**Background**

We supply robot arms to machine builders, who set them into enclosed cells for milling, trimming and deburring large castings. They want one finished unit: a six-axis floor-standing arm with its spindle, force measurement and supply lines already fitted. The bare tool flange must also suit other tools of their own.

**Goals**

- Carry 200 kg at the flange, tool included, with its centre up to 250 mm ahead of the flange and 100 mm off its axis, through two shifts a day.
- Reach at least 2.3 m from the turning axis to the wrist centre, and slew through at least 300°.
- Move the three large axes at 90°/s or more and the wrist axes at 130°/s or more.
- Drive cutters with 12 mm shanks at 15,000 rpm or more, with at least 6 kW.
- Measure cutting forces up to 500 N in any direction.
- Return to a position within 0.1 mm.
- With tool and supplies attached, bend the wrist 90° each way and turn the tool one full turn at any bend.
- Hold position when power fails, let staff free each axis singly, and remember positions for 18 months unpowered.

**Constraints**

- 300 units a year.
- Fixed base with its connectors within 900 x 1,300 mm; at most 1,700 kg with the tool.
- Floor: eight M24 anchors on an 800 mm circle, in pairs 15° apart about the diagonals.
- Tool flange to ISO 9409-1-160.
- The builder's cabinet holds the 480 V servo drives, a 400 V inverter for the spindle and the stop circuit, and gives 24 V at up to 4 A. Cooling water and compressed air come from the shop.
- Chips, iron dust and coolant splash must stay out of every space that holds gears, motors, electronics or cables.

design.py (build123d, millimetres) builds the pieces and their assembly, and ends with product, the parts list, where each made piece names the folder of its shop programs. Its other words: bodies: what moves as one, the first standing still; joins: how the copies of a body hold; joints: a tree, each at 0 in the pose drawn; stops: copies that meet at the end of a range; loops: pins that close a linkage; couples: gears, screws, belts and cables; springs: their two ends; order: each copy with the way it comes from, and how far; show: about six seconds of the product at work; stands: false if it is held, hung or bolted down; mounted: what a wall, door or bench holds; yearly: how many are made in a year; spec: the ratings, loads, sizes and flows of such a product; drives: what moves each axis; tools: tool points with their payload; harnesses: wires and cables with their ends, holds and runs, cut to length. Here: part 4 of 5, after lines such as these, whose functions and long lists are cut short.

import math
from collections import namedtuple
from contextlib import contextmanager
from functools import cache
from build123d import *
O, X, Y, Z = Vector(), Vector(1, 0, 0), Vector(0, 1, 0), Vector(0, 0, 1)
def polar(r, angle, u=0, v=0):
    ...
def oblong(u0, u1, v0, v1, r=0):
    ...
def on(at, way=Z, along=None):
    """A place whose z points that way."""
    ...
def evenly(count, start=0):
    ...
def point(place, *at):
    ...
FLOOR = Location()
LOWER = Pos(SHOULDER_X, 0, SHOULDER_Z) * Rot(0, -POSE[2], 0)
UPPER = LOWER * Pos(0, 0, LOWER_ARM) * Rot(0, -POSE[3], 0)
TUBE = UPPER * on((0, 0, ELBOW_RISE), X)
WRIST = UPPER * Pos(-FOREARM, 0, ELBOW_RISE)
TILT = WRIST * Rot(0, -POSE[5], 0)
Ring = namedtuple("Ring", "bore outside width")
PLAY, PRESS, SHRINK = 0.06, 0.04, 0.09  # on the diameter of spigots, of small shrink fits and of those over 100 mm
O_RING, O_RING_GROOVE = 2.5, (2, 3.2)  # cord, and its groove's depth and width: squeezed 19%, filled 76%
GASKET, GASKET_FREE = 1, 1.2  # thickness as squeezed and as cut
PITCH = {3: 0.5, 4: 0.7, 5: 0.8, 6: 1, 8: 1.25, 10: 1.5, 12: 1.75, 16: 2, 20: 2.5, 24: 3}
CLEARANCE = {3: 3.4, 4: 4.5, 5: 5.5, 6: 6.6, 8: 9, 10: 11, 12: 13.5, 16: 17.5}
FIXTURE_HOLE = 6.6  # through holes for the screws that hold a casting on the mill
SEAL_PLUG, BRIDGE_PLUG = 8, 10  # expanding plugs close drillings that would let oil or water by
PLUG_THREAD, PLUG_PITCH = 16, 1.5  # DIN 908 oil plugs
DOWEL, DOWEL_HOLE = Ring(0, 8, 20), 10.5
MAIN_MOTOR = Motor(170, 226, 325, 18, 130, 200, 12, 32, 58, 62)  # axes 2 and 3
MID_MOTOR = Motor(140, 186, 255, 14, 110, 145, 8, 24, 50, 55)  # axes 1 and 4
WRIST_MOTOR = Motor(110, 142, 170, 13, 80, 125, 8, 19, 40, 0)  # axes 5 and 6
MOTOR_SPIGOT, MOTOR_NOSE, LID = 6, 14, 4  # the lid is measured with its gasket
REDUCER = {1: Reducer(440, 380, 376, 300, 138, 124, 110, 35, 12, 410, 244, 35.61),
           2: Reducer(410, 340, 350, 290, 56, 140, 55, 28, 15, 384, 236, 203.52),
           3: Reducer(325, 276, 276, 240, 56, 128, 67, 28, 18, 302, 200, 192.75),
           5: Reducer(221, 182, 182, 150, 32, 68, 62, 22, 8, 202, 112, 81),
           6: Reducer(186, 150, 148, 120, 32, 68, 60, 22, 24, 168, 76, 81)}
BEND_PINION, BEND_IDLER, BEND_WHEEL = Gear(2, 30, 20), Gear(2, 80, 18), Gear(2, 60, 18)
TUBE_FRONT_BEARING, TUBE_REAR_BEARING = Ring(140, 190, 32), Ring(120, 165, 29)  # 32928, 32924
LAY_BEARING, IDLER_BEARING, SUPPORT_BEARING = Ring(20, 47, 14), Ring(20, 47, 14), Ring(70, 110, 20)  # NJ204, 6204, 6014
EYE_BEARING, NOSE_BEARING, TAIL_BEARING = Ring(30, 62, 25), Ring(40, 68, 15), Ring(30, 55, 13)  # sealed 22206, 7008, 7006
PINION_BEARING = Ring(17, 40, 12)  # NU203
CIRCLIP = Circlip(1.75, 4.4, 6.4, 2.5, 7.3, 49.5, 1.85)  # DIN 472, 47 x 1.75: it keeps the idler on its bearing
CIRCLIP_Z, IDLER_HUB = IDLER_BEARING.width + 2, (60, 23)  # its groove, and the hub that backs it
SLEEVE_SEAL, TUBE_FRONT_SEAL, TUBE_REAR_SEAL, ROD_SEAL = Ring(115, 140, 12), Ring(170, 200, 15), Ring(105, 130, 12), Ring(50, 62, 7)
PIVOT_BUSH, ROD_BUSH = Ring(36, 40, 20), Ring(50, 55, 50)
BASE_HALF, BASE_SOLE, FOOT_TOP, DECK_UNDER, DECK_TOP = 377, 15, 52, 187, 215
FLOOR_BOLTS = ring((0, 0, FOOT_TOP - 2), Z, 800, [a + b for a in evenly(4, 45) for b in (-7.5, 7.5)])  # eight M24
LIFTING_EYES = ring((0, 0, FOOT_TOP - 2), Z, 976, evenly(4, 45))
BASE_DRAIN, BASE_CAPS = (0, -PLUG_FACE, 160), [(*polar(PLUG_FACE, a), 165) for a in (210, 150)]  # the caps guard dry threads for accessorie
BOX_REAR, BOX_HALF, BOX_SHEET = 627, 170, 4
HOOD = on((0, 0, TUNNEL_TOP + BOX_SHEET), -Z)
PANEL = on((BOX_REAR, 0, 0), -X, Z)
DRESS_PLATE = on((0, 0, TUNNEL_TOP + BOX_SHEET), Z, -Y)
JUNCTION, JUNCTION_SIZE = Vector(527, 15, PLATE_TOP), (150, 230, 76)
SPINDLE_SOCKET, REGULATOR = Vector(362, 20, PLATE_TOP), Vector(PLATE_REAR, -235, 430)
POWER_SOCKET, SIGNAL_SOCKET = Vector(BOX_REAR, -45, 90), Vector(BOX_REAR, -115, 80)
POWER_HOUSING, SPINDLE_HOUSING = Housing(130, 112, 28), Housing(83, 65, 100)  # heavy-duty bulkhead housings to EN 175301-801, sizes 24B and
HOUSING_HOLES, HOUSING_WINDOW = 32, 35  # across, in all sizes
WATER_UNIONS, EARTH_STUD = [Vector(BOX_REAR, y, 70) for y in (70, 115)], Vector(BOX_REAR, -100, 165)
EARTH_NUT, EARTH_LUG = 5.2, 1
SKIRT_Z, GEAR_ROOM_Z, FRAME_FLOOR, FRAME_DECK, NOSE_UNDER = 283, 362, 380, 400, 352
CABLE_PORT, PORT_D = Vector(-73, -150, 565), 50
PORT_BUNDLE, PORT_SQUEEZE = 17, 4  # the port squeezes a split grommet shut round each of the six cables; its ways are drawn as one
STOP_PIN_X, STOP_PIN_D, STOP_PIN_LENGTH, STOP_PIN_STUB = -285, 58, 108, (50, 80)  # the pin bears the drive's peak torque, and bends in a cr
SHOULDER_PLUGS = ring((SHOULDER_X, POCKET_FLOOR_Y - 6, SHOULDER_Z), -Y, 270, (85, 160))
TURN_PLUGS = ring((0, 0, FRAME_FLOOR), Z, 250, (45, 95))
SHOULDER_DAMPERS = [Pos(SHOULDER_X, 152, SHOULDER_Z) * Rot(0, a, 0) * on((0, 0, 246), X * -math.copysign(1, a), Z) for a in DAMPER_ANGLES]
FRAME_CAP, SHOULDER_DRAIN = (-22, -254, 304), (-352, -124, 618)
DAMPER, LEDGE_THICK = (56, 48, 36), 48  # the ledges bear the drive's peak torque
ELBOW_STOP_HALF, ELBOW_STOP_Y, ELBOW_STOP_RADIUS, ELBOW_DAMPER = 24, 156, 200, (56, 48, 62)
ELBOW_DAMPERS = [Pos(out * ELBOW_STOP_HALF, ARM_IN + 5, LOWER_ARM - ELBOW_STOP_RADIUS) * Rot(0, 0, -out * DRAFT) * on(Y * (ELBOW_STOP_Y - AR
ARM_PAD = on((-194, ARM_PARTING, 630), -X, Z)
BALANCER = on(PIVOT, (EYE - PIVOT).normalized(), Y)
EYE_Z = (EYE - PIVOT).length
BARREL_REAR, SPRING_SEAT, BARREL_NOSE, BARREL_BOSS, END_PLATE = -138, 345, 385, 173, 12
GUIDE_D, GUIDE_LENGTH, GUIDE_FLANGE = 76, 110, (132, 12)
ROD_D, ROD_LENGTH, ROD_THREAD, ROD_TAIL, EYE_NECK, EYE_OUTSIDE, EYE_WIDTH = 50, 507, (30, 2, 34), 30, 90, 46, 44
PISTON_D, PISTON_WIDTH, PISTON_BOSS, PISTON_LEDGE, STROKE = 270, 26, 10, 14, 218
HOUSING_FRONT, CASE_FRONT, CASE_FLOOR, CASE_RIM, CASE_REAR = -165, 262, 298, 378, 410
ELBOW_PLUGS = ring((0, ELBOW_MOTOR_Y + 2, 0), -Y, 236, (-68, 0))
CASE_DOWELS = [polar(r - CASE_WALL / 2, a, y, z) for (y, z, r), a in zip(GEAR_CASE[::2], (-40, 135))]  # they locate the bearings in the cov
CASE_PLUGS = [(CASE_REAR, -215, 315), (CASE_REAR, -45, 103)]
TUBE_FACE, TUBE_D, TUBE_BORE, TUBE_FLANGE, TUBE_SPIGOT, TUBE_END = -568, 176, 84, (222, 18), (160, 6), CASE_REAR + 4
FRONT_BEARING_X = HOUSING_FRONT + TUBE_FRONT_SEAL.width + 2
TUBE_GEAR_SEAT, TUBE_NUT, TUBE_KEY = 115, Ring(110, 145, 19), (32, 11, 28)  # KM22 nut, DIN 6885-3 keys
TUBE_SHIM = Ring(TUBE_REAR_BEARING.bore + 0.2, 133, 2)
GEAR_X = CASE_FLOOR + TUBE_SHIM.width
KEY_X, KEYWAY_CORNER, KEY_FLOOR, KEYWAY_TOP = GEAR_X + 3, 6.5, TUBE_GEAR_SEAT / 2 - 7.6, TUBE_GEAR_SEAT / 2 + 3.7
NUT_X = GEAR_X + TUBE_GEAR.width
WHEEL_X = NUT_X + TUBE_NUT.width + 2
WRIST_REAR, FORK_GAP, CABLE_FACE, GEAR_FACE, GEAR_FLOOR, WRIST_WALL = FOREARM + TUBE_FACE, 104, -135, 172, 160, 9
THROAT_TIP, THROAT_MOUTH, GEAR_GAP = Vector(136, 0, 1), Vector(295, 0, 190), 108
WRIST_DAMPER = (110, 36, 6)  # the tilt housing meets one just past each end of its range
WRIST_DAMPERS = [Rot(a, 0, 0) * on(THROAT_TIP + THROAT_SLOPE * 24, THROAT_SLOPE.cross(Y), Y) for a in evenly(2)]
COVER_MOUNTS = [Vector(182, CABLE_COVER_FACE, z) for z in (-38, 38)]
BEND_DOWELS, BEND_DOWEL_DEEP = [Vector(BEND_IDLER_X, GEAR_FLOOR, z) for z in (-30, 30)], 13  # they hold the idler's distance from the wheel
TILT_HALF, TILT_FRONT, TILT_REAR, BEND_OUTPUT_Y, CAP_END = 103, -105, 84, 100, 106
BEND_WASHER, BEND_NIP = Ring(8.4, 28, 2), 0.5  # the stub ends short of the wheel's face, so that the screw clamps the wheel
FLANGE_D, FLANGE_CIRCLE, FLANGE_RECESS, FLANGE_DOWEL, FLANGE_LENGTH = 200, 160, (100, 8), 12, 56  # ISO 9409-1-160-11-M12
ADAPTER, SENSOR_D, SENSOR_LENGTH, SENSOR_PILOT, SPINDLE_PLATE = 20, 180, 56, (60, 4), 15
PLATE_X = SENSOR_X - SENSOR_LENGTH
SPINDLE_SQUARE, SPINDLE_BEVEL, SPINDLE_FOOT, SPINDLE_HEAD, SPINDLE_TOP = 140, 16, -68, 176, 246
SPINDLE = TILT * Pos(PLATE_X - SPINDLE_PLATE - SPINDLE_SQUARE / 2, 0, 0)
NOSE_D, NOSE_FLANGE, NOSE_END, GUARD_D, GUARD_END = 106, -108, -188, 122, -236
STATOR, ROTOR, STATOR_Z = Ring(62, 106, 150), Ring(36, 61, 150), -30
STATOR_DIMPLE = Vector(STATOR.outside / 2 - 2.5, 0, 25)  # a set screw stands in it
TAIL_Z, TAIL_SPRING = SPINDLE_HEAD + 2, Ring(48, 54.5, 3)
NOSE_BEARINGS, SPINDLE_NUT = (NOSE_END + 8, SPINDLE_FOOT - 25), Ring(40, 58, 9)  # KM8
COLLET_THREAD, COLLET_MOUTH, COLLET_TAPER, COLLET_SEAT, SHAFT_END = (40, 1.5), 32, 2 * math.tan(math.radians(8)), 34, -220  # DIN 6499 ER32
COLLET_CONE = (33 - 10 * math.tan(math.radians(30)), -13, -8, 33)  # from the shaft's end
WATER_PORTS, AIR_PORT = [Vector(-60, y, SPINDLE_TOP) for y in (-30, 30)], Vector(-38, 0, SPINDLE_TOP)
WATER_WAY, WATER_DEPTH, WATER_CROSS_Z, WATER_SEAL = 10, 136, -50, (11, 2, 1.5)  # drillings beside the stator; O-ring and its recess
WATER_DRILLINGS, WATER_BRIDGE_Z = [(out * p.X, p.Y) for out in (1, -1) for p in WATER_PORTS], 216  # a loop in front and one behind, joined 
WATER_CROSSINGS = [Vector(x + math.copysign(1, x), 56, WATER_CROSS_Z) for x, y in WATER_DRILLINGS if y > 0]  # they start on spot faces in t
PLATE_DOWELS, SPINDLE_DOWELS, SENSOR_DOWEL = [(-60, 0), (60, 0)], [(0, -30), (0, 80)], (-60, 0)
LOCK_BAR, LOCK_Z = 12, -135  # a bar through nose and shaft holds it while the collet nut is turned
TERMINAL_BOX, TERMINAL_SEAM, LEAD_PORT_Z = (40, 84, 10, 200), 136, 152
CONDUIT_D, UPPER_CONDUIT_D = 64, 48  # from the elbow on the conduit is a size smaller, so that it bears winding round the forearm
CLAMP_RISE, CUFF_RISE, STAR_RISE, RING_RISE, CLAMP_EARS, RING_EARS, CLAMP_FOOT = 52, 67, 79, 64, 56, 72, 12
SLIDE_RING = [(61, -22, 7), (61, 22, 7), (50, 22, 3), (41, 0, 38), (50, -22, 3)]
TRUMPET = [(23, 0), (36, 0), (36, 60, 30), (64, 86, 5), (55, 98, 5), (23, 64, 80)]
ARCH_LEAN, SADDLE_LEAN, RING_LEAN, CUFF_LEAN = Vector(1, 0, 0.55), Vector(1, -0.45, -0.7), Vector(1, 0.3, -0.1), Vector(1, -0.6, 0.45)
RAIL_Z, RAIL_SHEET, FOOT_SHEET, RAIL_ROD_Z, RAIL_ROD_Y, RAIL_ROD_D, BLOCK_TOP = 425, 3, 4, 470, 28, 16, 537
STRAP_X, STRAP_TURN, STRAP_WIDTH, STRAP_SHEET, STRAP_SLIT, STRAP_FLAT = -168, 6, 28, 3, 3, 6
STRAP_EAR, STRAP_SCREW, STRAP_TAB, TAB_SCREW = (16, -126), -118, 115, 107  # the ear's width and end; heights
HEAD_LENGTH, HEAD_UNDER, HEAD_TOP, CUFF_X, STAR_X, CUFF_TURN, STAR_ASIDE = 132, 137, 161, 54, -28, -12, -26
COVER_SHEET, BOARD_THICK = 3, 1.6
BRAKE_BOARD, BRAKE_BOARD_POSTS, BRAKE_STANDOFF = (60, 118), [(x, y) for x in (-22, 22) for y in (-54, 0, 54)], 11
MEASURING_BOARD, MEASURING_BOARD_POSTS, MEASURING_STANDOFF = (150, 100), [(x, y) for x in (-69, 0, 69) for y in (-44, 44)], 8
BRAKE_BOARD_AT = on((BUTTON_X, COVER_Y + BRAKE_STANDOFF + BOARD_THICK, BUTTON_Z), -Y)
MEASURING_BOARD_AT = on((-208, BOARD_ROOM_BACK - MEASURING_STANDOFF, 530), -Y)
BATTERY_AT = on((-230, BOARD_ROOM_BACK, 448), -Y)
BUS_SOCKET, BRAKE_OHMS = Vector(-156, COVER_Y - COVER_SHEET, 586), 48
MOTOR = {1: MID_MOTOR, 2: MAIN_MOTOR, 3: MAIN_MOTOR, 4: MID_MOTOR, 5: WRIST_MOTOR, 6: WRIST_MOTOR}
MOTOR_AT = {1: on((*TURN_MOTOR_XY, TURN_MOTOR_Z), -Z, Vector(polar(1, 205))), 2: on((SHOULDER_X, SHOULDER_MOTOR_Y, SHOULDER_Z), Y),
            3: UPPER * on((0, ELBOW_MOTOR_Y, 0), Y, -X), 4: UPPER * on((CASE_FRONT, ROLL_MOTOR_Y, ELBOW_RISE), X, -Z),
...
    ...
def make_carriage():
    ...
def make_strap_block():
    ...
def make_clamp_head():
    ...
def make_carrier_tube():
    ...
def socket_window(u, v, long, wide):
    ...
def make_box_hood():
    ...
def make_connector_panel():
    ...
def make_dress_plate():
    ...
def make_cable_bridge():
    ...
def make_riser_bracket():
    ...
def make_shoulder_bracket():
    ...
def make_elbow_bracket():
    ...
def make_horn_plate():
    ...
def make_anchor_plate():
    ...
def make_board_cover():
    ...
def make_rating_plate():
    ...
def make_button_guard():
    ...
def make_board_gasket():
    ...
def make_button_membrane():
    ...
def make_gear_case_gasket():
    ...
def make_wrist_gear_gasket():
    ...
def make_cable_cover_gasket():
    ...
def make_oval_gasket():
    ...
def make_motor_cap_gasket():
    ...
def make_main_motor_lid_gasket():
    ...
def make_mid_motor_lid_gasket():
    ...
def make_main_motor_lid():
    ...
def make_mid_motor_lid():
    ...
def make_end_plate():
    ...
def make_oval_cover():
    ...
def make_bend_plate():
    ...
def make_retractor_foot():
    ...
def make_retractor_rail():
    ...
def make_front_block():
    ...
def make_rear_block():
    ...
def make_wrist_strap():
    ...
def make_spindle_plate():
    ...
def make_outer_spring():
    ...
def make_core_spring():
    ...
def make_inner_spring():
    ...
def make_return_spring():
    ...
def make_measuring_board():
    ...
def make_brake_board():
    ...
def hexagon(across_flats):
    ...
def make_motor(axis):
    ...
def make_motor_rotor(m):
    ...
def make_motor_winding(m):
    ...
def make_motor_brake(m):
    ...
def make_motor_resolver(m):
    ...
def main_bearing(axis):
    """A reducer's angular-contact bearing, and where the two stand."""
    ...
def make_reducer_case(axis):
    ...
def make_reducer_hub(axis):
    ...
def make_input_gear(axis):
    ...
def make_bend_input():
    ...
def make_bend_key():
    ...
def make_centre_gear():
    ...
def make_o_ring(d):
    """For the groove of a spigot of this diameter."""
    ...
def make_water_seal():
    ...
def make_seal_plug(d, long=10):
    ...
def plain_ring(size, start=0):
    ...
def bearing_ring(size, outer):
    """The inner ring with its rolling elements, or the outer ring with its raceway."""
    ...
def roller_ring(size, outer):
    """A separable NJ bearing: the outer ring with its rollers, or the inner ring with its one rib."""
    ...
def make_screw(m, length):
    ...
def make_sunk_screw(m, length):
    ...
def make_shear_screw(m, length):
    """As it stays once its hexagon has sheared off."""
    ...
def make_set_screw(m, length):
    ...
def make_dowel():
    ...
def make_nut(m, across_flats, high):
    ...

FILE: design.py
def make_lock_nut(size):
    with BuildPart() as nut:
        add(plain_ring(size))
        with PolarLocations(size.outside / 2, 4):
            Box(size.outside / 14, size.outside / 10, 2 * size.width, mode=Mode.SUBTRACT)
    return nut.part


def make_circlip():
    """As it lies in its groove: it thins toward its lugs, which have holes for the pliers."""
    c, outer = CIRCLIP, CIRCLIP.groove / 2
    reach = outer - c.lug + c.hole
    turn = math.degrees(math.asin((c.gap / 2 + c.hole) / reach))
    with BuildPart() as clip:
        with BuildSketch():
            Circle(outer + c.back)
            with Locations((0, -0.2 * c.back)):
                Circle(outer - 0.8 * c.back, mode=Mode.SUBTRACT)
            with Locations(Rot(0, 0, turn) * Pos(-c.gap / 4, -outer)):
                Rectangle(2 * c.hole + c.gap / 2, 2 * c.lug)
            mirror(about=Plane.YZ)
            Circle(outer, mode=Mode.INTERSECT)
            Rectangle(c.gap, 2 * outer, align=(Align.CENTER, Align.MAX), mode=Mode.SUBTRACT)
            with Locations(*[polar(reach, a - 90) for a in (-turn, turn)]):
                Circle(c.hole / 2, mode=Mode.SUBTRACT)
        extrude(amount=c.thick)
    return clip.part


@cache
def make_tube_key():
    wide, high, long = TUBE_KEY
    with BuildPart() as key:
        add(prism(across, oblong(-wide / 2, wide / 2, KEY_X, KEY_X + long), KEY_FLOOR, KEY_FLOOR + high))
    return key.part


def make_grommet(d, way, oversize=0.4):
    with BuildPart() as grommet:
        add(turned([(d + oversize, -15, 0), (d + 8, 0, 3)], [(way, -15, 3)], 1))
    return grommet.part


@cache
def make_floor_bolt():
    with BuildPart() as bolt:
        add([rod(24, 2 - FOOT_TOP, 0), rod(44, 0, 4), prism(plan, hexagon(36), 4, 19)])  # it goes on into the foundation
    return bolt.part


@cache
def make_lifting_eye():
    with BuildPart() as eye:
        add([rod(16, -27, 0), spun([(0, 0), (17.5, 0), (17.5, 6), (10, 14), (0, 14)])])
        with Locations(on((0, 0, 34), X)):
            Torus(24.5, 7)
    return eye.part


@cache
def make_oil_plug():
    with BuildPart() as plug:
        add(turned([(PLUG_THREAD, -12, 0), (21, 0, 4)]))
        cut(prism(plan, hexagon(8), 4, -3))
    return plug.part


@cache
def make_oil_cap():
    with BuildPart() as cap:
        add([rod(PLUG_THREAD, -12, 0), spun([(0, 0), (15, 0), (15, 22, 5), (0, 22)])])
    return cap.part


@cache
def make_thread_cap():
    with BuildPart() as cap:
        add(turned([(PLUG_THREAD, -12, 0), (20, 0, 1.5)]))
    return cap.part


@cache
def make_damper(long, wide, high, screws):
    s = SCREWS[screws]
    with BuildPart() as damper:
        add(drafted(plan, oblong(-long / 2, long / 2, -wide / 2, wide / 2, 10), 0, high, min(4, high / 4), draft=4))
        clear_for(s.place, screws, counterbore=high)
    return damper.part


@cache
def make_conduit_clamp(way, lean=X, rise=CLAMP_RISE, trumpet=False, aside=0):
    # A clamp is split and its ball sleeve swivels; it is drawn as one solid with the sleeve leaning that way
    with BuildPart() as clamp:
        add(spun([(0, -18), (41, -18, 3), (47, -8, 3), (47, 8, 3), (41, 18, 3), (0, 18)], (0, 0, rise), X))
        add([prism(plan, oblong(-16, 16, -CLAMP_EARS - 10, CLAMP_EARS + 10, 6), 0, CLAMP_FOOT), prism(plan, oblong(-14, 14, -34, 34, 4), CLAMP_FOOT, rise - 22)])
        if way >= UPPER_CONDUIT_D:
            add(prism(across, oblong(-11, 11, rise + 38, rise + 57, 5), -10, 10))
        if trumpet:
            add(Plane((0, 0, rise), z_dir=-lean) * spun(TRUMPET))
            cut(prism(plan, oblong(-19, 19, -CLAMP_EARS, CLAMP_EARS), 0, -30))
        cut(Plane((0, aside, rise), z_dir=lean) * rod(way, -60, 60), *[rod(CLEARANCE[8], 0, CLAMP_FOOT, (0, y, 0)) for y in (-CLAMP_EARS, CLAMP_EARS)])
    return clamp.part


def make_guide_ring(lean):
    """A bell-mouthed slide ring, over which the conduit bends without being nipped."""
    eye = Plane((0, 0, RING_RISE), z_dir=lean)
    with BuildPart() as ring:
        add(prism(plan, oblong(-14, 14, -34, 34, 4), CLAMP_FOOT, CLAMP_RISE - 22))
        cut(eye * rod(112, -60, 60))
        add(prism(plan, oblong(-16, 16, -RING_EARS - 10, RING_EARS + 10, 6), 0, CLAMP_FOOT))
        add([eye * spun(SLIDE_RING), Plane(eye.origin, lean.cross(Z), lean) * prism(plan, oblong(-11, 11, -70, -54, 5), -10, 10)])
        cut(*[rod(CLEARANCE[8], 0, CLAMP_FOOT, (0, y, 0)) for y in (-RING_EARS, RING_EARS)])
    return ring.part


def clip_eye(d):
    return Vector(0, d / 2 + 10, d / 2 + 2)


@cache
def make_clip(d):
    with BuildPart() as clip:
        add([rod(d + 3.8, -10, 10, clip_eye(d), X), prism(plan, oblong(-10, 10, -9, clip_eye(d).Y), 0, CLIP_TAB)])
        cut(rod(d, -10, 10, clip_eye(d), X), rod(CLEARANCE[6], 0, CLIP_TAB))
    return clip.part


@cache
def make_heavy_socket(housing):
    flange, body = housing.holes / 2 + 5, housing.holes / 2 - 5
    with BuildPart() as socket:
        add([prism(plan, oblong(-22, 22, -flange, flange, 4), 0, 4), drafted(plan, oblong(-22, 22, -body, body, 9), 4, housing.high, 4)])
        add(prism(plan, socket_window(0, 0, HOUSING_WINDOW - 1, housing.window - 1), -2, 0))
        add([prism(across, oblong(8 - body, body - 8, 12, 24, 3), x, x * 1.25) for x in (-20, 20)])
        if housing == SPINDLE_HOUSING:
            cut(prism(across, oblong(12 - body, body - 12, 44, housing.high - 8, 4), -23, -14))
        cut(*[rod(CLEARANCE[4], -4, 0, p) for p in socket_screws(FLOOR, housing).spots])
    return socket.part


@cache
def make_panel_fitting(thread, high):
    with BuildPart() as fitting:
        add([rod(thread, -12, 0), prism(plan, hexagon(thread + 4), 0, 4), turned([(thread - 1, 3, high)])])
    return fitting.part


@cache
def make_push_in():
    with BuildPart() as fitting:
        add([rod(12, -8, 0), prism(plan, hexagon(17), 0, 8), rod(14, 8, 20)])
        cut(rod(6, -8, 20))
    return fitting.part


def make_junction_box():
    long, wide, high = JUNCTION_SIZE
    shell = oblong(-long / 2, long / 2, -wide / 2, wide / 2, 10)
    with BuildPart() as box:
        add([prism(plan, shell, 0, high - 18), prism(plan, inset(shell, 1.5), high - 18, high - 16), drafted(plan, shell, high - 16, high, 4)])
        add([prism(plan, oblong(x - 10, x + 10, -wide / 2 - 16, wide / 2 + 16, 5), 0, 4) for x in (-55, 55)])
        add([rod(26, 0, 20, (x, -wide / 2, 30), -Y) for x in (-24, 28)])
        cut(*[rod(9, high - 4, high, p) for p in grid((-62, 62), (-102, 102), [0])])
        clear_for(on(JUNCTION), "junction box")
    return box.part


def make_regulator():
    with BuildPart() as regulator:
        add(prism(plan, oblong(-26, 26, -30, 36, 5), 0, 48))
        add([spun([(0, 0), (19, 0), (19, 72, 10), (5, 74), (5, 90), (0, 90)], (0, 0, 26), -Y), spun([(0, 40), (24, 40), (24, 72, 5), (0, 72)], (0, 8, 0))])
        tap_for(on(REGULATOR, X), "regulator")
    return regulator.part


def make_battery():
    with BuildPart() as battery:
        add([prism(plan, oblong(-51, 51, -12, 12, 4), 0, 3), prism(across, oblong(-19, 19, 0, 22, 6), -35, 35)])
        clear_for(BATTERY_AT, "battery")
    return battery.part

def make_force_sensor():
    (pilot, deep), lid = SENSOR_PILOT, -SENSOR_D / 2 - 20
    with BuildPart() as sensor:
        add(turned([(pilot - PLAY, -deep, 0), (SENSOR_D, 0, 14), (SENSOR_D - 4, 14, 17), (SENSOR_D, 17, SENSOR_LENGTH)]))
        add(prism(plan, oblong(lid, -60, -SENSOR_SOCKET.Z, 14, 4), 10, 46, 2))
        add(prism(across, oblong(-48, 9, 13, 43, 3), lid, lid - 1.5))
        add([rod(5.5, 0, 3.5, p, -X) for p in grid([lid], (-43, 4), (18, 38))])
        clear_for(SENSOR_AT, "sensor", counterbore=SENSOR_LENGTH)
        tap_for(SENSOR_AT, "spindle plate")
        holes([(*SENSOR_DOWEL, 0)], -Z, DOWEL.outside, DOWEL_HOLE, blind=True)
        holes([(*p, SENSOR_LENGTH) for p in PLATE_DOWELS], Z, DOWEL.outside, DOWEL_HOLE, blind=True)
    return sensor.part


def make_terminal_box():
    thick, wide, low, high = TERMINAL_BOX
    front = -SPINDLE_SQUARE / 2
    with BuildPart() as box:
        add(drafted(across, oblong(-wide / 2, wide / 2, low, high, 12), front, front - thick, 7, draft=0))
        seam = oblong(front - thick, front + 2, -wide / 2, wide / 2, 7)
        cut(prism(plan, inset(seam, -1), TERMINAL_SEAM, TERMINAL_SEAM + 2) - prism(plan, inset(seam, 1.5), low, high))
        clear_for(SPINDLE, "terminal box", counterbore=thick)
    return box.part


def make_collet():
    with BuildPart() as collet:
        add(turned([COLLET_CONE, (33, -8, -7), (29.2, -7, -4), (COLLET_MOUTH + 4 * COLLET_TAPER, -4, 27, COLLET_MOUTH - 27 * COLLET_TAPER)], [(12, -13, 27)], 0))
        with PolarLocations(0, 3, angular_range=180):
            Box(40, 0.8, 40, mode=Mode.SUBTRACT)
    return collet.part


def make_collet_nut():
    """Its 30 degree cone closes the collet, and the lip in the collet's groove draws it out again."""
    with BuildPart() as nut:
        add(turned([(44, -13, -10, 50), (50, -10, 10)], [COLLET_CONE, (33.4, -8, -6.6), (31, -6.6, -4.6), (COLLET_THREAD[0], -4.6, 10)], 0))
        with Locations(Z * -13), PolarLocations(25, 6):
            Box(6, 6, 24, mode=Mode.SUBTRACT)
    return nut.part


def make_spindle_stator():
    with BuildPart() as winding:
        add(plain_ring(STATOR, STATOR_Z))
        cut(rod(8.2, 0, 5, STATOR_DIMPLE, X))
    return winding.part


# ================================================================ assembly
OIL_PLUGS = ([on(BASE_DRAIN, -Y)] + [on(p, -Y) for p in SHOULDER_PLUGS] + [on(p) for p in TURN_PLUGS] + [UPPER * on(ELBOW_PLUGS[1], -Y)]
             + [UPPER * on(p, X) for p in CASE_PLUGS] + [WRIST * on(p, Y) for p in WRIST_PLUGS])
OIL_CAPS = [on(SHOULDER_DRAIN, -Y), UPPER * on(ELBOW_PLUGS[0], -Y)]
GUARD_CAPS = [on(p, Vector(p[:2]).normalized(), Z) for p in BASE_CAPS] + [on(FRAME_CAP, -Y)]
LAY_BEARINGS = [LAY * on(Z * (CASE_FLOOR - LAY_BEARING.width)), LAY * on(Z * (LAY_REAR_X + LAY_BEARING.width), -Z)]
LAY_INNER_RINGS = [LAY_BEARINGS[0], LAY_BEARINGS[1] * Pos(0, 0, LAY_FLOAT)]
SUPPORT_BEARING_AT = SUPPORT_AT * Pos(0, 0, SUPPORT_LENGTH - 6 - SUPPORT_BEARING.width)
WATER_PLUGS = [Pos(*p, SPINDLE_FOOT + 1) for p in WATER_DRILLINGS] + [on(p - Y, -Y) for p in WATER_CROSSINGS]
TOOL_DOWELS = ([SENSOR_AT * Pos(*SENSOR_DOWEL, -DOWEL.width / 2)] + [TILT * on((PLATE_X + DOWEL.width / 2, *p), -X) for p in PLATE_DOWELS]
               + [SPINDLE * on((SPINDLE_SQUARE / 2 - DOWEL.width / 2, *p), X) for p in SPINDLE_DOWELS])


def main_bearings(axis):
    size, seats = main_bearing(axis)
    return [CASE_AT[axis] * Pos(0, 0, z) * plain_ring(size) for z in seats]


if __name__ == "__main__":
    main_motor, mid_motor, wrist_motor = make_motor(2), make_motor(1), make_motor(5)
    assembly = Compound(children=[
        FLOOR * make_base(),  # Base-1
        *[Pos(p) * make_floor_bolt() for p in FLOOR_BOLTS],  # Floor bolt
        *[Pos(p) * Rot(0, 0, a) * make_lifting_eye() for p, a in zip(LIFTING_EYES, (90, 0, 0, 90))],  # Lifting eye
        FLOOR * make_cable_sleeve(),  # Cable sleeve-1
        FLOOR * make_cable_bridge(),  # Cable bridge-1
        HOOD * make_box_hood(),  # Box hood-1
        PANEL * make_connector_panel(),  # Connector panel-1
        DRESS_PLATE * make_dress_plate(),  # Dress plate-1
        on(POWER_SOCKET, X) * make_heavy_socket(POWER_HOUSING),  # Power socket-1
        on(SPINDLE_SOCKET) * make_heavy_socket(SPINDLE_HOUSING),  # Spindle socket-1
        on(SIGNAL_SOCKET, X) * make_panel_fitting(20, 22),  # Signal socket-1
        on(SIGNAL_SOCKET - X * BOX_SHEET, -X) * make_nut(20, 24, 4),  # Socket nut M20-1
        *[on(p, X) * make_panel_fitting(16, 18) for p in WATER_UNIONS],  # Water bulkhead
        *[on(EARTH_STUD - X * (BOX_SHEET + k * (EARTH_NUT + EARTH_LUG)), -X) * make_nut(6, 10, EARTH_NUT) for k in (0, 1)],  # Earth nut
        on(BUS_SOCKET, -Y) * make_panel_fitting(16, 10),  # Bus socket-1
        *[at * make_nut(16, 19, 4) for at in (*[on(p - X * BOX_SHEET, -X) for p in WATER_UNIONS], on(BUS_SOCKET + Y * COVER_SHEET, Y))],  # Socket nut M16
        on(JUNCTION) * make_junction_box(),  # Junction box-1
        on(REGULATOR, X) * make_regulator(),  # Air regulator-1
        FLOOR * make_frame(),  # Frame-1
        Pos(STOP_PIN_X, 0, NOSE_UNDER) * make_stop_pin(),  # Stop pin-1
        Pos(0, 0, GEAR_ROOM_Z) * plain_ring(SLEEVE_SEAL),  # Sleeve seal-1
        CASE_AT[1] * make_reducer_case(1),  # Reducer 1 case-1
        HUB_AT[1] * make_reducer_hub(1),  # Reducer 1 hub-1
        *main_bearings(1),  # Reducer 1 main bearing
        CASE_AT[2] * make_reducer_case(2),  # Reducer 2 case-1
        HUB_AT[2] * make_reducer_hub(2),  # Reducer 2 hub-1
        *main_bearings(2),  # Reducer 2 main bearing
        CASE_AT[3] * make_reducer_case(3),  # Reducer 3 case-1
        HUB_AT[3] * make_reducer_hub(3),  # Reducer 3 hub-1
        *main_bearings(3),  # Reducer 3 main bearing
        CASE_AT[5] * make_reducer_case(5),  # Reducer 5 case-1
        HUB_AT[5] * make_reducer_hub(5),  # Reducer 5 hub-1
        *main_bearings(5),  # Reducer 5 main bearing
        CASE_AT[6] * make_reducer_case(6),  # Reducer 6 case-1
        HUB_AT[6] * make_reducer_hub(6),  # Reducer 6 hub-1
        *main_bearings(6),  # Reducer 6 main bearing
        Pos(0, 0, CENTRE_GEAR_Z) * make_centre_gear(),  # Reducer 1 input gear-1
        MOTOR_AT[2] * make_input_gear(2),  # Reducer 2 input gear-1
        MOTOR_AT[3] * make_input_gear(3),  # Reducer 3 input gear-1
        BEND_WHEEL_AT * make_bend_input(),  # Reducer 5 input gear-1
        MOTOR_AT[6] * make_input_gear(6),  # Reducer 6 input gear-1
        *[MOTOR_AT[k] * main_motor for k in (2, 3)],  # Main motor
        *[MOTOR_AT[k] * make_motor_rotor(MAIN_MOTOR) for k in (2, 3)],  # Main motor rotor
        *[MOTOR_AT[k] * make_motor_winding(MAIN_MOTOR) for k in (2, 3)],  # Main motor winding
        *[MOTOR_AT[k] * make_motor_brake(MAIN_MOTOR) for k in (2, 3)],  # Main motor brake
        *[MOTOR_AT[k] * make_motor_resolver(MAIN_MOTOR) for k in (2, 3)],  # Main motor resolver
        *[MOTOR_AT[k] * mid_motor for k in (1, 4)],  # Mid motor
        *[MOTOR_AT[k] * make_motor_rotor(MID_MOTOR) for k in (1, 4)],  # Mid motor rotor
        *[MOTOR_AT[k] * make_motor_winding(MID_MOTOR) for k in (1, 4)],  # Mid motor winding
        *[MOTOR_AT[k] * make_motor_brake(MID_MOTOR) for k in (1, 4)],  # Mid motor brake
        *[MOTOR_AT[k] * make_motor_resolver(MID_MOTOR) for k in (1, 4)],  # Mid motor resolver
        *[MOTOR_AT[k] * wrist_motor for k in (5, 6)],  # Wrist motor
        *[MOTOR_AT[k] * make_motor_rotor(WRIST_MOTOR) for k in (5, 6)],  # Wrist motor rotor
        *[MOTOR_AT[k] * make_motor_winding(WRIST_MOTOR) for k in (5, 6)],  # Wrist motor winding
        *[MOTOR_AT[k] * make_motor_brake(WRIST_MOTOR) for k in (5, 6)],  # Wrist motor brake
        *[MOTOR_AT[k] * make_motor_resolver(WRIST_MOTOR) for k in (5, 6)],  # Wrist motor resolver
        *[MOTOR_AT[k] * make_main_motor_lid() for k in (2, 3)],  # Main motor lid
        *[MOTOR_AT[k] * make_mid_motor_lid() for k in (1, 4)],  # Mid motor lid
        *[MOTOR_AT[k] * make_main_motor_lid_gasket() for k in (2, 3)],  # Main motor lid gasket
        *[MOTOR_AT[k] * make_mid_motor_lid_gasket() for k in (1, 4)],  # Mid motor lid gasket
        *[MOTOR_AT[k] * Pos(0, 0, MOTOR_SPIGOT / 2) * make_o_ring(MAIN_MOTOR.pilot) for k in (2, 3)],  # Main motor O-ring
        *[MOTOR_AT[k] * Pos(0, 0, MOTOR_SPIGOT / 2) * make_o_ring(MID_MOTOR.pilot) for k in (1, 4)],  # Mid motor O-ring
        *[MOTOR_AT[k] * Pos(0, 0, MOTOR_SPIGOT / 2) * make_o_ring(WRIST_MOTOR.pilot) for k in (5, 6)],  # Wrist motor O-ring
        CASE_AT[1] * Pos(0, 0, CASE_SEAL[1][1]) * make_o_ring(CASE_SEAL[1][0]),  # Reducer 1 O-ring-1
        CASE_AT[2] * Pos(0, 0, CASE_SEAL[2][1]) * make_o_ring(CASE_SEAL[2][0]),  # Reducer 2 O-ring-1
        CASE_AT[3] * Pos(0, 0, CASE_SEAL[3][1]) * make_o_ring(CASE_SEAL[3][0]),  # Reducer 3 O-ring-1
        CASE_AT[5] * Pos(0, 0, CASE_SEAL[5][1]) * make_o_ring(CASE_SEAL[5][0]),  # Reducer 5 O-ring-1
        Pos(0, 0, SLEEVE_GROOVE_Z) * make_o_ring(SLEEVE_SEAL.bore),  # Sleeve O-ring-1
        TURN_PINION_AT * make_turn_pinion(),  # Turn pinion-1
        *[at * make_damper(*DAMPER, "rear damper") for at in SHOULDER_DAMPERS],  # Shoulder damper
        MEASURING_BOARD_AT * make_measuring_board(),  # Measuring board-1
        BRAKE_BOARD_AT * make_brake_board(),  # Brake board-1
        *[MEASURING_BOARD_AT * Pos(x, y, -MEASURING_STANDOFF) * plain_ring(Ring(3.2, 6, MEASURING_STANDOFF)) for x, y in MEASURING_BOARD_POSTS],  # Board spacer
        *[BRAKE_BOARD_AT * Pos(x, y, BOARD_THICK) * plain_ring(Ring(3.2, 6, BRAKE_STANDOFF)) for x, y in BRAKE_BOARD_POSTS],  # Brake board spacer
        on(CABLE_PORT, X) * make_grommet(PORT_D, PORT_BUNDLE, PORT_SQUEEZE),  # Grommet-1
        TUBE * Pos(0, 0, TUBE_END) * make_grommet(TUBE_BORE + 1, TUBE_BORE - 9),  # Tube grommet-1
        BATTERY_AT * make_battery(),  # Battery-1
        FLOOR * make_board_gasket(),  # Board gasket-1
        FLOOR * make_board_cover(),  # Board cover-1
        FLOOR * make_button_membrane(),  # Button membrane-1
        FLOOR * make_button_guard(),  # Button guard-1
        FLOOR * make_rating_plate(),  # Rating plate-1
        RISER_BRACKET * make_riser_bracket(),  # Riser bracket-1
        SHOULDER_BRACKET * make_shoulder_bracket(),  # Shoulder bracket-1
        HORN_PLATE_AT * make_horn_plate(),  # Horn plate-1
        *[at * make_pivot_pin() for at in PIVOT_PINS],  # Pivot pin
        BALANCER * make_balancer_barrel(),  # Balancer barrel-1
        *[BALANCER * on(way * BARREL_BOSS, -way) * plain_ring(PIVOT_BUSH) for way in (-X, X)],  # Pivot bush
        BALANCER * Pos(0, 0, BARREL_NOSE) * make_rod_guide(),  # Rod guide-1
        *[BALANCER * on((0, 0, BARREL_NOSE + GUIDE_FLANGE[1] - ROD_SEAL.width - k * ROD_BUSH.width), -Z) * plain_ring(ROD_BUSH) for k in (1, 0)],  # Rod bush
        BALANCER * on((0, 0, BARREL_NOSE + GUIDE_FLANGE[1]), -Z) * plain_ring(ROD_SEAL),  # Rod seal-1
        BALANCER * make_end_plate(),  # End plate-1
        BALANCER * Pos(0, 0, BARREL_REAR - END_PLATE) * make_end_cap(),  # End cap-1
        ROD_AT * Pos(0, 0, -PISTON_LEDGE) * make_outer_spring(),  # Outer spring-1
        ROD_AT * make_inner_spring(),  # Inner spring-1
        ROD_AT * Pos(0, 0, PISTON_BOSS) * make_core_spring(),  # Core spring-1
        ROD_AT * make_pull_rod(),  # Pull rod-1
        ROD_AT * make_piston(),  # Piston-1
        ROD_AT * on((0, 0, -PISTON_WIDTH), -Z) * make_nut(ROD_THREAD[0], 46, 24),  # Piston nut-1
        BALANCER * Pos(0, 0, EYE_Z) * make_rod_eye(),  # Rod eye-1
        EYE_SHAFT_AT * Pos(0, 0, -EYE_BEARING.width / 2) * bearing_ring(EYE_BEARING, False),  # Eye bearing inner-1
        EYE_SHAFT_AT * Pos(0, 0, -EYE_BEARING.width / 2) * bearing_ring(EYE_BEARING, True),  # Eye bearing outer-1
        EYE_SHAFT_AT * make_eye_shaft(),  # Eye shaft-1
        EYE_SHAFT_AT * make_eye_spacer(),  # Eye spacer-1
        LOWER * make_lower_arm(),  # Lower arm-1
        *[LOWER * at * make_damper(*ELBOW_DAMPER, "front elbow damper") for at in ELBOW_DAMPERS],  # Elbow damper
        LOWER * ARM_PAD * make_damper(76, 36, 16, "arm pad"),  # Arm pad-1
        UPPER * make_arm_housing(),  # Arm housing-1
        UPPER * make_gear_case_gasket(),  # Gear case gasket-1
        UPPER * make_gear_cover(),  # Gear cover-1
        *[UPPER * on((CASE_RIM - 11, *p), X) * make_dowel() for p in CASE_DOWELS],  # Case dowel
        ELBOW_BRACKET * make_elbow_bracket(),  # Elbow bracket-1
        ROLL_PINION_AT * make_roll_pinion(),  # Roll pinion-1
        ROLL_PINION_AT * Pos(0, 0, LAY_REAR_X) * bearing_ring(PINION_BEARING, False),  # Pinion bearing inner-1
        ROLL_PINION_AT * Pos(0, 0, LAY_REAR_X) * bearing_ring(PINION_BEARING, True),  # Pinion bearing outer-1
        *[at * make_eccentric_cup() for at in CUPS],  # Eccentric cup
        LAY * make_lay_shaft(),  # Lay shaft-1
        LAY * Pos(0, 0, WHEEL_X) * make_roll_wheel(),  # Roll wheel-1
        *[at * roller_ring(LAY_BEARING, False) for at in LAY_INNER_RINGS],  # Lay bearing inner
        *[at * roller_ring(LAY_BEARING, True) for at in LAY_BEARINGS],  # Lay bearing outer
        TUBE * make_arm_tube(),  # Arm tube-1
        TUBE * OVAL_AT * make_oval_gasket(),  # Oval gasket-1
        TUBE * OVAL_AT * make_oval_cover(),  # Oval cover-1
        TUBE * Pos(0, 0, HOUSING_FRONT) * plain_ring(TUBE_FRONT_SEAL),  # Tube front seal-1
        TUBE * Pos(0, 0, CASE_REAR - TUBE_REAR_SEAL.width) * plain_ring(TUBE_REAR_SEAL),  # Tube rear seal-1
        TUBE * Pos(0, 0, FRONT_BEARING_X) * bearing_ring(TUBE_FRONT_BEARING, False),  # Tube front bearing inner-1
        TUBE * Pos(0, 0, FRONT_BEARING_X) * bearing_ring(TUBE_FRONT_BEARING, True),  # Tube front bearing outer-1
        TUBE * Pos(0, 0, CASE_FLOOR - TUBE_REAR_BEARING.width) * bearing_ring(TUBE_REAR_BEARING, False),  # Tube rear bearing inner-1
        TUBE * Pos(0, 0, CASE_FLOOR - TUBE_REAR_BEARING.width) * bearing_ring(TUBE_REAR_BEARING, True),  # Tube rear bearing outer-1
        TUBE * Pos(0, 0, CASE_FLOOR) * plain_ring(TUBE_SHIM),  # Tube shim-1
        *[TUBE * Rot(0, 0, a) * make_tube_key() for a in evenly(2)],  # Tube key
        TUBE * Pos(0, 0, GEAR_X) * make_tube_gear(),  # Tube gear-1
        TUBE * Pos(0, 0, NUT_X) * make_lock_nut(TUBE_NUT),  # Tube nut-1
        WRIST * make_wrist_housing(),  # Wrist housing-1
        WRIST * make_bend_plate(),  # Bend plate-1
        *[WRIST * on(p - Y * BEND_DOWEL_DEEP, Y) * make_dowel() for p in BEND_DOWELS],  # Bend dowel
        *[WRIST * at * make_damper(*WRIST_DAMPER, "upper wrist damper") for at in WRIST_DAMPERS],  # Wrist damper
        *[WRIST * on((p.X, GEAR_GAP + 1 if p.Y > 0 else -FORK_GAP - 1, p.Z), Y * math.copysign(1, p.Y)) * make_seal_plug(FIXTURE_HOLE) for p in sum(CHEEK_HOLES, [])],  # Cheek plug
        BEND_PINION_AT * make_bend_pinion(),  # Bend pinion-1
        IDLER_AT * make_idler_stud(),  # Idler stud-1
        IDLER_AT * Pos(0, 0, 2) * bearing_ring(IDLER_BEARING, False),  # Idler bearing inner-1
        IDLER_AT * Pos(0, 0, 2) * bearing_ring(IDLER_BEARING, True),  # Idler bearing outer-1
        IDLER_AT * Pos(0, 0, IDLER_BEARING.width + 2) * plain_ring(Ring(10.5, 25, 2)),  # Idler washer-1
        IDLER_AT * make_bend_idler(),  # Bend idler-1
        IDLER_AT * Pos(0, 0, CIRCLIP_Z) * make_circlip(),  # Idler circlip-1
        BEND_WHEEL_AT * make_bend_wheel(),  # Bend wheel-1
        BEND_WHEEL_AT * make_bend_key(),  # Bend key-1
        BEND_WHEEL_AT * Pos(0, 0, BEND_WHEEL.width) * plain_ring(BEND_WASHER),  # Bend washer-1
        WRIST * make_wrist_gear_gasket(),  # Wrist gear gasket-1
        WRIST * make_wrist_gear_cover(),  # Wrist gear cover-1
        WRIST * make_cable_cover_gasket(),  # Cable cover gasket-1
        WRIST * make_cable_cover(),  # Cable cover-1
        *[WRIST * on(p, -Y) * make_thread_cap() for p in COVER_MOUNTS],  # Thread cap
        TILT * make_tilt_housing(),  # Tilt housing-1
        SUPPORT_AT * make_support_sleeve(),  # Support sleeve-1
        SUPPORT_BEARING_AT * bearing_ring(SUPPORT_BEARING, False),  # Support bearing inner-1
        SUPPORT_BEARING_AT * bearing_ring(SUPPORT_BEARING, True),  # Support bearing outer-1
        TILT * on((TILT_REAR, 0, 0), X) * make_motor_cap_gasket(),  # Motor cap gasket-1
        TILT * on((TILT_REAR, 0, 0), X) * make_motor_cap(),  # Motor cap-1
        FLANGE_AT * make_tool_flange(),  # Tool flange-1
        FLANGE_AT * Pos(0, FLANGE_CIRCLE / 2, -13) * plain_ring(Ring(0, FLANGE_DOWEL - 0.04, 24)),  # Flange dowel-1
        FLANGE_AT * make_sensor_adapter(),  # Sensor adapter-1
        SENSOR_AT * make_force_sensor(),  # Force sensor-1
        TILT * make_spindle_plate(),  # Spindle plate-1
        *[at * make_dowel() for at in TOOL_DOWELS],  # Tool dowel
        SPINDLE * make_spindle_housing(),  # Spindle housing-1
        SPINDLE * make_spindle_nose(),  # Spindle nose-1
        SPINDLE * make_spindle_cap(),  # Spindle cap-1
        SPINDLE * make_spindle_shaft(),  # Spindle shaft-1
        SPINDLE * make_bearing_spacer(),  # Bearing spacer-1
        SPINDLE * make_spindle_stator(),  # Spindle stator-1
        SPINDLE * Pos(0, 0, STATOR_Z) * plain_ring(ROTOR),  # Spindle rotor-1
        *[SPINDLE * Pos(0, 0, z) * bearing_ring(NOSE_BEARING, False) for z in NOSE_BEARINGS],  # Nose bearing inner
        *[SPINDLE * Pos(0, 0, z) * bearing_ring(NOSE_BEARING, True) for z in NOSE_BEARINGS],  # Nose bearing outer
        SPINDLE * Pos(0, 0, TAIL_Z) * bearing_ring(TAIL_BEARING, False),  # Tail bearing inner-1
        SPINDLE * Pos(0, 0, TAIL_Z) * bearing_ring(TAIL_BEARING, True),  # Tail bearing outer-1
        SPINDLE * Pos(0, 0, TAIL_Z + TAIL_BEARING.width) * plain_ring(TAIL_SPRING),  # Tail spring-1
        SPINDLE * Pos(0, 0, NOSE_BEARINGS[1] + NOSE_BEARING.width) * make_lock_nut(SPINDLE_NUT),  # Spindle lock nut-1
        SPINDLE * Pos(0, 0, SHAFT_END) * make_collet(),  # Collet-1
        SPINDLE * Pos(0, 0, SHAFT_END) * make_collet_nut(),  # Collet nut-1
        SPINDLE * make_nose_guard(),  # Nose guard-1
        SPINDLE * make_terminal_box(),  # Terminal box-1
        *[SPINDLE * Pos(p) * make_push_in() for p in (*WATER_PORTS, AIR_PORT)],  # Hose fitting
        *[SPINDLE * Pos(*p, SPINDLE_HEAD + WATER_SEAL[2] / 2) * make_water_seal() for p in WATER_DRILLINGS],  # Water O-ring
        *[SPINDLE * at * make_seal_plug(SEAL_PLUG) for at in WATER_PLUGS],  # Water plug
        *[SPINDLE * on((SPINDLE_SQUARE / 2, p.Y + math.copysign(1, p.Y), WATER_BRIDGE_Z), -X) * make_seal_plug(BRIDGE_PLUG, 6) for p in WATER_PORTS],  # Cap plug
        SPINDLE * on((0, NOSE_D / 2, LOCK_Z), Y) * make_thread_cap(),  # Lock cap-1
        *[STRAP_AT * Rot(0, 0, a) * make_wrist_strap() for a in evenly(2)],  # Wrist strap
        STRAP_AT * on((0, STRAP_SLIT / 2 + STRAP_SHEET, STRAP_SCREW), Y) * make_nut(6, 10, EARTH_NUT),  # Strap nut-1
        STRAP_AT * make_strap_block(),  # Strap block-1
        STRAP_AT * make_carrier_tube(),  # Carrier tube-1
        STRAP_AT * make_clamp_head(),  # Clamp head-1
        ANCHOR_AT * make_anchor_plate(),  # Anchor plate-1
        RAIL_FOOT_AT * make_retractor_foot(),  # Retractor foot-1
        RAIL_AT * make_retractor_rail(),  # Retractor rail-1
        *[RAIL_AT * on((x, y, -FOOT_SHEET), -Z) * make_nut(8, 13, 6.8) for x, y, _ in SCREWS["rail"].spots],  # Rail nut
        UPPER * make_front_block(),  # Front block-1
        UPPER * make_rear_block(),  # Rear block-1
        UPPER * make_carriage(),  # Carriage-1
        *[at * make_guide_rod() for at in RAIL_RODS],  # Guide rod
        *[at * make_return_spring() for at in RAIL_RODS],  # Return spring
        *[at * make_conduit_clamp(CONDUIT_D) for at in CLAMPS["frame"][1:] + CLAMPS["lower arm"]],  # Conduit clamp
        CLAMPS["upper arm"][0] * make_conduit_clamp(UPPER_CONDUIT_D, SADDLE_LEAN),  # Arm ball clamp-1
        CLAMPS["frame"][0] * make_conduit_clamp(CONDUIT_D, ARCH_LEAN),  # Frame ball clamp-1

        CLAMPS["tool"][0] * make_conduit_clamp(UPPER_CONDUIT_D, CUFF_LEAN, CUFF_RISE, trumpet=True),  # Wrist ball clamp-1
        CLAMPS["upper arm"][1] * make_guide_ring(RING_LEAN),  # Guide ring-1
        CLAMPS["carriage"][0] * make_guide_ring(X),  # Carriage ring-1
        CLAMPS["tool"][1] * make_conduit_clamp(24, rise=STAR_RISE, aside=STAR_ASIDE),  # Strain relief-1
        *[at * make_clip(CLIP["Trunk clip"]) for at in CLIPS["base"] + CLIPS["riser"]],  # Trunk clip
        *[at * make_clip(CLIP["Big clip"]) for name in ("shoulder", "arm", "housing") for at in CLIPS[name]],  # Big clip
        *[at * make_clip(CLIP["Small clip"]) for at in CLIPS["elbow"] + CLIPS["wrist"]],  # Small clip
        CLIPS["cheek"][0] * make_clip(CLIP["Cheek clip"]),  # Cheek clip-1
        *[at * make_oil_plug() for at in OIL_PLUGS],  # Oil plug
        *[at * make_oil_cap() for at in OIL_CAPS],  # Oil cap
        *[at * make_oil_cap() for at in GUARD_CAPS],  # Guard cap
        *[at * make_screw(3, 8) for at in screw_places(3, 8)],  # Screw M3x8
        *[at * make_screw(3, 16) for at in screw_places(3, 16)],  # Screw M3x16
        *[at * make_screw(4, 8) for at in screw_places(4, 8)],  # Screw M4x8
        *[at * make_screw(4, 10) for at in screw_places(4, 10)],  # Screw M4x10
        *[at * make_screw(5, 10) for at in screw_places(5, 10)],  # Screw M5x10
        *[at * make_screw(5, 12) for at in screw_places(5, 12)],  # Screw M5x12
        *[at * make_screw(5, 20) for at in screw_places(5, 20)],  # Screw M5x20
        *[at * make_screw(6, 10) for at in screw_places(6, 10)],  # Screw M6x10
        *[at * make_screw(6, 12) for at in screw_places(6, 12)],  # Screw M6x12
        *[at * make_screw(6, 16) for at in screw_places(6, 16)],  # Screw M6x16
        *[at * make_screw(6, 20) for at in screw_places(6, 20)],  # Screw M6x20
        *[at * make_screw(6, 45) for at in screw_places(6, 45)],  # Screw M6x45
        *[at * make_screw(6, 50) for at in screw_places(6, 50)],  # Screw M6x50
        *[at * make_screw(8, 16) for at in screw_places(8, 16)],  # Screw M8x16
        *[at * make_screw(8, 20) for at in screw_places(8, 20)],  # Screw M8x20
        *[at * make_screw(8, 22) for at in screw_places(8, 22)],  # Screw M8x22
        *[at * make_screw(8, 25) for at in screw_places(8, 25)],  # Screw M8x25
        *[at * make_screw(8, 30) for at in screw_places(8, 30)],  # Screw M8x30
        *[at * make_screw(8, 35) for at in screw_places(8, 35)],  # Screw M8x35
        *[at * make_screw(10, 20) for at in screw_places(10, 20)],  # Screw M10x20
        *[at * make_screw(10, 30) for at in screw_places(10, 30)],  # Screw M10x30
        *[at * make_screw(10, 40) for at in screw_places(10, 40)],  # Screw M10x40
        *[at * make_screw(10, 85) for at in screw_places(10, 85)],  # Screw M10x85
        *[at * make_screw(12, 25) for at in screw_places(12, 25)],  # Screw M12x25
        *[at * make_screw(12, 35) for at in screw_places(12, 35)],  # Screw M12x35
        *[at * make_screw(12, 40) for at in screw_places(12, 40)],  # Screw M12x40
        *[at * make_screw(12, 50) for at in screw_places(12, 50)],  # Screw M12x50
        *[at * make_screw(12, 60) for at in screw_places(12, 60)],  # Screw M12x60
        *[at * make_screw(16, 55) for at in screw_places(16, 55)],  # Screw M16x55
        *[at * make_sunk_screw(6, 20) for at in screw_places(6, 20, "Sunk screw")],  # Sunk screw M6x20
        *[at * make_set_screw(8, 16) for at in screw_places(8, 16, "Set screw")],  # Set screw M8x16
        *[at * make_shear_screw(10, 30) for at in screw_places(10, 30, "Shear screw")],  # Shear screw M10x30
    ])


# ================================================================ pieces
WHITE, BLACK, ZINC, BRIGHT, BLACKENED = "#e9e7e2 paint", "black paint", "zinc steel", "bright steel", "blackened steel"
IRON, CAST_ALLOY, ALLOY, MILD, GEAR_STEEL, SHAFT_STEEL = "ductile iron", "aluminium A356", "aluminium 6061-T6", "mild steel S235", "case-hardening steel 16MnCr5", "alloy steel 42CrMo4"
STRUCTURAL = "structural steel S355"
MADE = {
    (IRON, WHITE): ["Base", "Frame", "Lower arm", "Arm housing", "Arm tube", "Wrist housing", "Tilt housing", "Balancer barrel", "Rod eye"],
    (CAST_ALLOY, WHITE): ["Gear cover", "Wrist gear cover", "Cable cover"],
    (ALLOY, WHITE): ["End cap", "Motor cap", "Main motor lid", "Mid motor lid"],
    (ALLOY, "aluminium"): ["Cable sleeve", "Cable bridge", "Rating plate", "Sensor adapter", "Spindle plate", "Spindle housing"],
    (ALLOY, BLACK): ["Spindle cap", "Strap block", "Clamp head", "Front block", "Rear block"],
    (STRUCTURAL, WHITE): ["Stop pin"], (MILD, WHITE): ["Rod guide", "End plate", "Board cover"],
    (MILD, BLACK): ["Dress plate", "Horn plate", "Retractor foot", "Retractor rail", "Anchor plate", "Wrist strap", "Carrier tube", "Button guard"],
    (MILD, ZINC): ["Box hood", "Connector panel", "Riser bracket", "Shoulder bracket", "Elbow bracket", "Eye spacer"],
    (MILD, BLACKENED): ["Piston", "Bend plate"],
    (GEAR_STEEL, BRIGHT): ["Turn pinion", "Roll pinion", "Lay shaft", "Bend pinion", "Bend idler", "Bend wheel"],
    (SHAFT_STEEL, BRIGHT): ["Roll wheel", "Tube gear", "Eye shaft", "Idler stud", "Spindle shaft", "Bearing spacer", "Support sleeve", "Eccentric cup"],
    ("hardened shaft steel", BRIGHT): ["Guide rod"],
    (SHAFT_STEEL, "chrome"): ["Pull rod"], (SHAFT_STEEL, "nickel"): ["Tool flange"], (SHAFT_STEEL, WHITE): ["Pivot pin"],
    (SHAFT_STEEL, "#2e3033 paint"): ["Spindle nose"], (ALLOY, "#c8141e paint"): ["Nose guard"],
    ("acetal (POM)", "black plastic"): ["Carriage", "Oval cover"],
    ("rubber NBR", "black rubber"): ["Button membrane", "Board gasket", "Gear case gasket", "Wrist gear gasket", "Cable cover gasket"],
    ("spring steel", BRIGHT): ["Outer spring", "Inner spring", "Core spring", "Return spring"],
    ("FR4", "green"): ["Measuring board", "Brake board"],
}


def thread(d, pitch, start, end, male=False):
    return {"male": male, "d": d, "pitch": pitch, "from": point(FLOOR, start), "to": point(FLOOR, end)}


def threads_for(own, *names):
    found = []
    for name in names:
        s = SCREWS[name]
        spots, way = seen_from(own, name, s.grip)
        found += [thread(s.m, PITCH[s.m], p, Vector(p) - way * math.ceil(s.length - s.grip + 2 * PITCH[s.m])) for p in spots]
    return found


def bought(name, material, finish, grams, *threads):
    return {"bought": name, "material": material, "finish": finish, "grams": round(grams), **({"threads": list(threads)} if threads else {})}


# Torque all day and for seconds (N m), rated current (A), mass (kg). At the axes' top speeds the windings induce 451, 396 and 392 V of the drives' 480.
Rating = namedtuple("Rating", "name torque peak amps kg")
RATING = {MAIN_MOTOR: Rating("Main motor", 32, 92, 16, 27), MID_MOTOR: Rating("Mid motor", 22, 55, 10, 14), WRIST_MOTOR: Rating("Wrist motor", 8, 20, 5, 6.5)}
REDUCER_RATING = {1: (3140, 79.5, 7), 2: (7000, 95, 1.8), 3: (4900, 55, 1.7), 5: (1225, 13.9, 0.45), 6: (600, 8.9, 0.2)}  # N m, kg, kg of the input gear
SPINDLE_KW, SPINDLE_RPM, SPINDLE_PEAK = 7.5, 18000, 1.5  # full power at top speed, the same torque below it; overload for a minute
SPINDLE_TORQUE = round(9550 * SPINDLE_KW / SPINDLE_RPM, 2)
REDUCER_PEAK = 2.5  # times its rating, to start and stop


def motor_pieces(axis):
    r = RATING[MOTOR[axis]]
    name = f"AC servo motor 480 V, {r.torque} N m, {r.amps} A, with resolver and 24 V spring brake"
    shares = {"rotor": ("steel", BRIGHT, 240), "winding": ("copper", "copper", 390), "brake": ("steel", BLACKENED, 110), "resolver": ("steel", "brass", 20)}
    return {r.name: bought(name, "aluminium", WHITE, 240 * r.kg, *threads_for(MOTOR_AT[axis], *[f"lid {axis}"] * (axis < 5))),
            **{f"{r.name} {part}": bought(name, material, finish, share * r.kg) for part, (material, finish, share) in shares.items()}}


def reducer_pieces(axis):
    torque, kg, input_kg = REDUCER_RATING[axis]
    name, unit = f"cycloidal reducer with main bearings, {REDUCER[axis].ratio} to 1, {torque} N m", f"Reducer {axis}"
    return {f"{unit} case": bought(name, "cast iron", WHITE, 330 * kg, *threads_for(CASE_AT[axis], *["motor 6"] * (axis == 6))),
            f"{unit} hub": bought(name, "alloy steel", WHITE, 620 * kg, *threads_for(HUB_AT[axis], *[f"hub {axis}"] * (axis != 5))),
            f"{unit} main bearing": bought(name, "bearing steel", BRIGHT, 25 * kg),
            f"{unit} input gear": bought(name, "alloy steel", BRIGHT, 1000 * input_kg, *threads_for(BEND_WHEEL_AT, "bend wheel") * (axis == 5))}


def o_ring(d):
    return bought(f"O-ring {d - 2 * O_RING_GROOVE[0]} x {O_RING}, NBR 70", "rubber NBR", "black rubber", d / 50)


def bearing_pieces(piece, name, grams, inner=0.6):
    return {f"{piece} bearing {part}": bought(name, "bearing steel 100Cr6", "ground steel", share * grams) for part, share in (("inner", inner), ("outer", 1 - inner))}


SCREW_SIZES, STANDARD = sorted({(s.kind, s.m, s.length) for s in SCREWS.values()}), {"Screw": "ISO4762", "Sunk screw": "ISO10642", "Set screw": "ISO4026"}
PLUG = thread(PLUG_THREAD, PLUG_PITCH, O, Z * -12, True)
SPINDLE_MOTOR = f"frameless spindle motor 106 x 150, {SPINDLE_KW} kW, 400 V, {SPINDLE_RPM} rpm, with thermistor"
COLLET_SET = "collet DIN6499 ER32, 12 mm, with clamping nut M40x1.5 balanced for 25000 rpm"
PIECES = {
    **{name: {"folder": name.lower().replace(" ", "_"), "material": material, "finish": finish} for (material, finish), names in MADE.items() for name in names},
    **{f"{kind} M{m}x{length}": {"bought": f"{STANDARD[kind]} M{m}x{length}", "finish": WHITE if kind == "Sunk screw" else ZINC} for kind, m, length in SCREW_SIZES if kind in STANDARD},
    **motor_pieces(1), **motor_pieces(2), **motor_pieces(5),
    **reducer_pieces(1), **reducer_pieces(2), **reducer_pieces(3), **reducer_pieces(5), **reducer_pieces(6),
    **bearing_pieces("Tube front", "taper roller bearing 32928, 140 x 190 x 32", 2550), **bearing_pieces("Tube rear", "taper roller bearing 32924, 120 x 165 x 29", 1800),
    **bearing_pieces("Lay", "cylindrical roller bearing NJ204 C3, 20 x 47 x 14", 110, inner=0.25), **bearing_pieces("Idler", "deep groove ball bearing 20 x 47 x 14", 106),
    **bearing_pieces("Support", "sealed ball bearing 6014 C3, 70 x 110 x 20", 600), **bearing_pieces("Eye", "sealed spherical roller bearing 22206, 30 x 62 x 25", 340),
    **bearing_pieces("Nose", "spindle bearing 7008 P4, 40 x 68 x 15, ceramic balls, non-contact seals, 26000 rpm, ground for 300 N preload back to back", 190),
    **bearing_pieces("Tail", "spindle bearing 7006 P4, 30 x 55 x 13, ceramic balls, non-contact seals, 32000 rpm", 110),
    **bearing_pieces("Pinion", "cylindrical roller bearing NU203 C3, 17 x 40 x 12", 68),
    **{f"{r.name} O-ring": o_ring(m.pilot) for m, r in RATING.items()}, **{f"Reducer {k} O-ring": o_ring(d) for k, (d, _) in CASE_SEAL.items()},
    "Sleeve O-ring": o_ring(SLEEVE_SEAL.bore), "Water O-ring": bought("O-ring 11 x 2, NBR 70", "rubber NBR", "black rubber", 1),
    "Cheek plug": bought(f"expanding sealing plug for a {FIXTURE_HOLE} mm hole", "steel", ZINC, 2),
    "Water plug": bought(f"expanding sealing plug for a {SEAL_PLUG} mm hole", "stainless steel", "stainless steel", 3),
    **{name: bought("hardened locating pin 8 e7 x 20", "steel", BRIGHT, 8) for name in ("Case dowel", "Bend dowel", "Tool dowel")},
    "Tube grommet": bought("push-in cable grommet for an 84 mm hole", "rubber EPDM", "black rubber", 32),
    "Rail nut": {"bought": "ISO4032 M8", "finish": ZINC}, **{name: {"bought": "ISO4032 M6", "finish": ZINC} for name in ("Earth nut", "Strap nut")},
    "Brake board spacer": bought("spacer sleeve 3.2 x 6 x 11", "PA6", "white plastic", 1),
    "Sleeve seal": bought("rotary shaft seal 115 x 140 x 12, NBR", "rubber NBR", "black rubber", 125),
    "Tube front seal": bought("rotary shaft seal 170 x 200 x 15, NBR", "rubber NBR", "black rubber", 270),
    "Tube rear seal": bought("rotary shaft seal 105 x 130 x 12, NBR", "rubber NBR", "black rubber", 115),
    "Rod seal": bought("rod wiper seal 50 x 62 x 7, NBR", "rubber NBR", "black rubber", 14),
    "Pivot bush": bought("wrapped composite bush 36 x 40 x 20", "steel with bronze and PTFE lining", "bronze", 36),
    "Rod bush": bought("wrapped composite bush 50 x 55 x 50", "steel with bronze and PTFE lining", "bronze", 155),
    "Piston nut": bought("hexagon nut M30x2", "steel", BLACKENED, 220, thread(*ROD_THREAD[:2], O, Z * 24)),
    "Tube nut": bought("shaft nut KM22, M110x2", "steel", BLACKENED, 950, thread(TUBE_NUT.bore, 2, O, Z * TUBE_NUT.width)),
    "Spindle lock nut": bought("shaft nut KM8, M40x1.5", "steel", BLACKENED, 90, thread(SPINDLE_NUT.bore, 1.5, O, Z * SPINDLE_NUT.width)),
    "Tube shim": bought("ground shim ring 120 x 133 x 2", "steel", BRIGHT, 40),
    "Tube key": bought("low parallel key DIN6885-3 B 32 x 11 x 28", "steel C45", BRIGHT, 77),
    "Bend key": bought("parallel key DIN6885-1 B 6 x 6 x 16", "steel C45", BRIGHT, 4),
    "Bend washer": bought("hardened washer 8.4 x 28 x 2", "steel", BLACKENED, 9),
    "Idler washer": bought("hardened washer 10.5 x 25 x 2", "steel", BLACKENED, 6),
    "Idler circlip": bought("bore circlip DIN 472 47 x 1.75, groove 49.5 x 1.85", "spring steel", BLACKENED, 6) | {"flexible": True},
    "Flange dowel": bought("hardened locating pin 12 e7 x 24", "steel", BRIGHT, 21),
    "Floor bolt": bought("anchor bolt M24x100, class 8.8, with washer", "steel", ZINC, 480),
    "Shear screw M10x30": bought("shear-off screw M10x30, class 8.8", "steel", ZINC, 24, thread(10, PITCH[10], O, Z * -30, True)),
    **{name: bought(f"die-cut {name.lower()}, {GASKET_FREE} mm", "rubber NBR", "black rubber", grams)
       for name, grams in (("Main motor lid gasket", 22), ("Mid motor lid gasket", 17), ("Oval gasket", 11), ("Motor cap gasket", 14))},
    "Lifting eye": bought("lifting eye bolt DIN580 M16", "forged steel", ZINC, 280, thread(16, PITCH[16], O, Z * -27, True)),
    "Oil plug": bought("screw plug DIN908 M16x1.5 with captive seal", "steel", ZINC, 24, PLUG),
    "Oil cap": bought("oil drain nipple M16x1.5 with cap", "steel", "black plastic", 60, PLUG),
    "Guard cap": bought("knurled protective plug M16x1.5", "PA6", "black plastic", 18, PLUG),
    **{name: bought("threaded blanking plug M16x1.5", "PA6", "black plastic", 3, PLUG) for name in ("Thread cap", "Lock cap")},
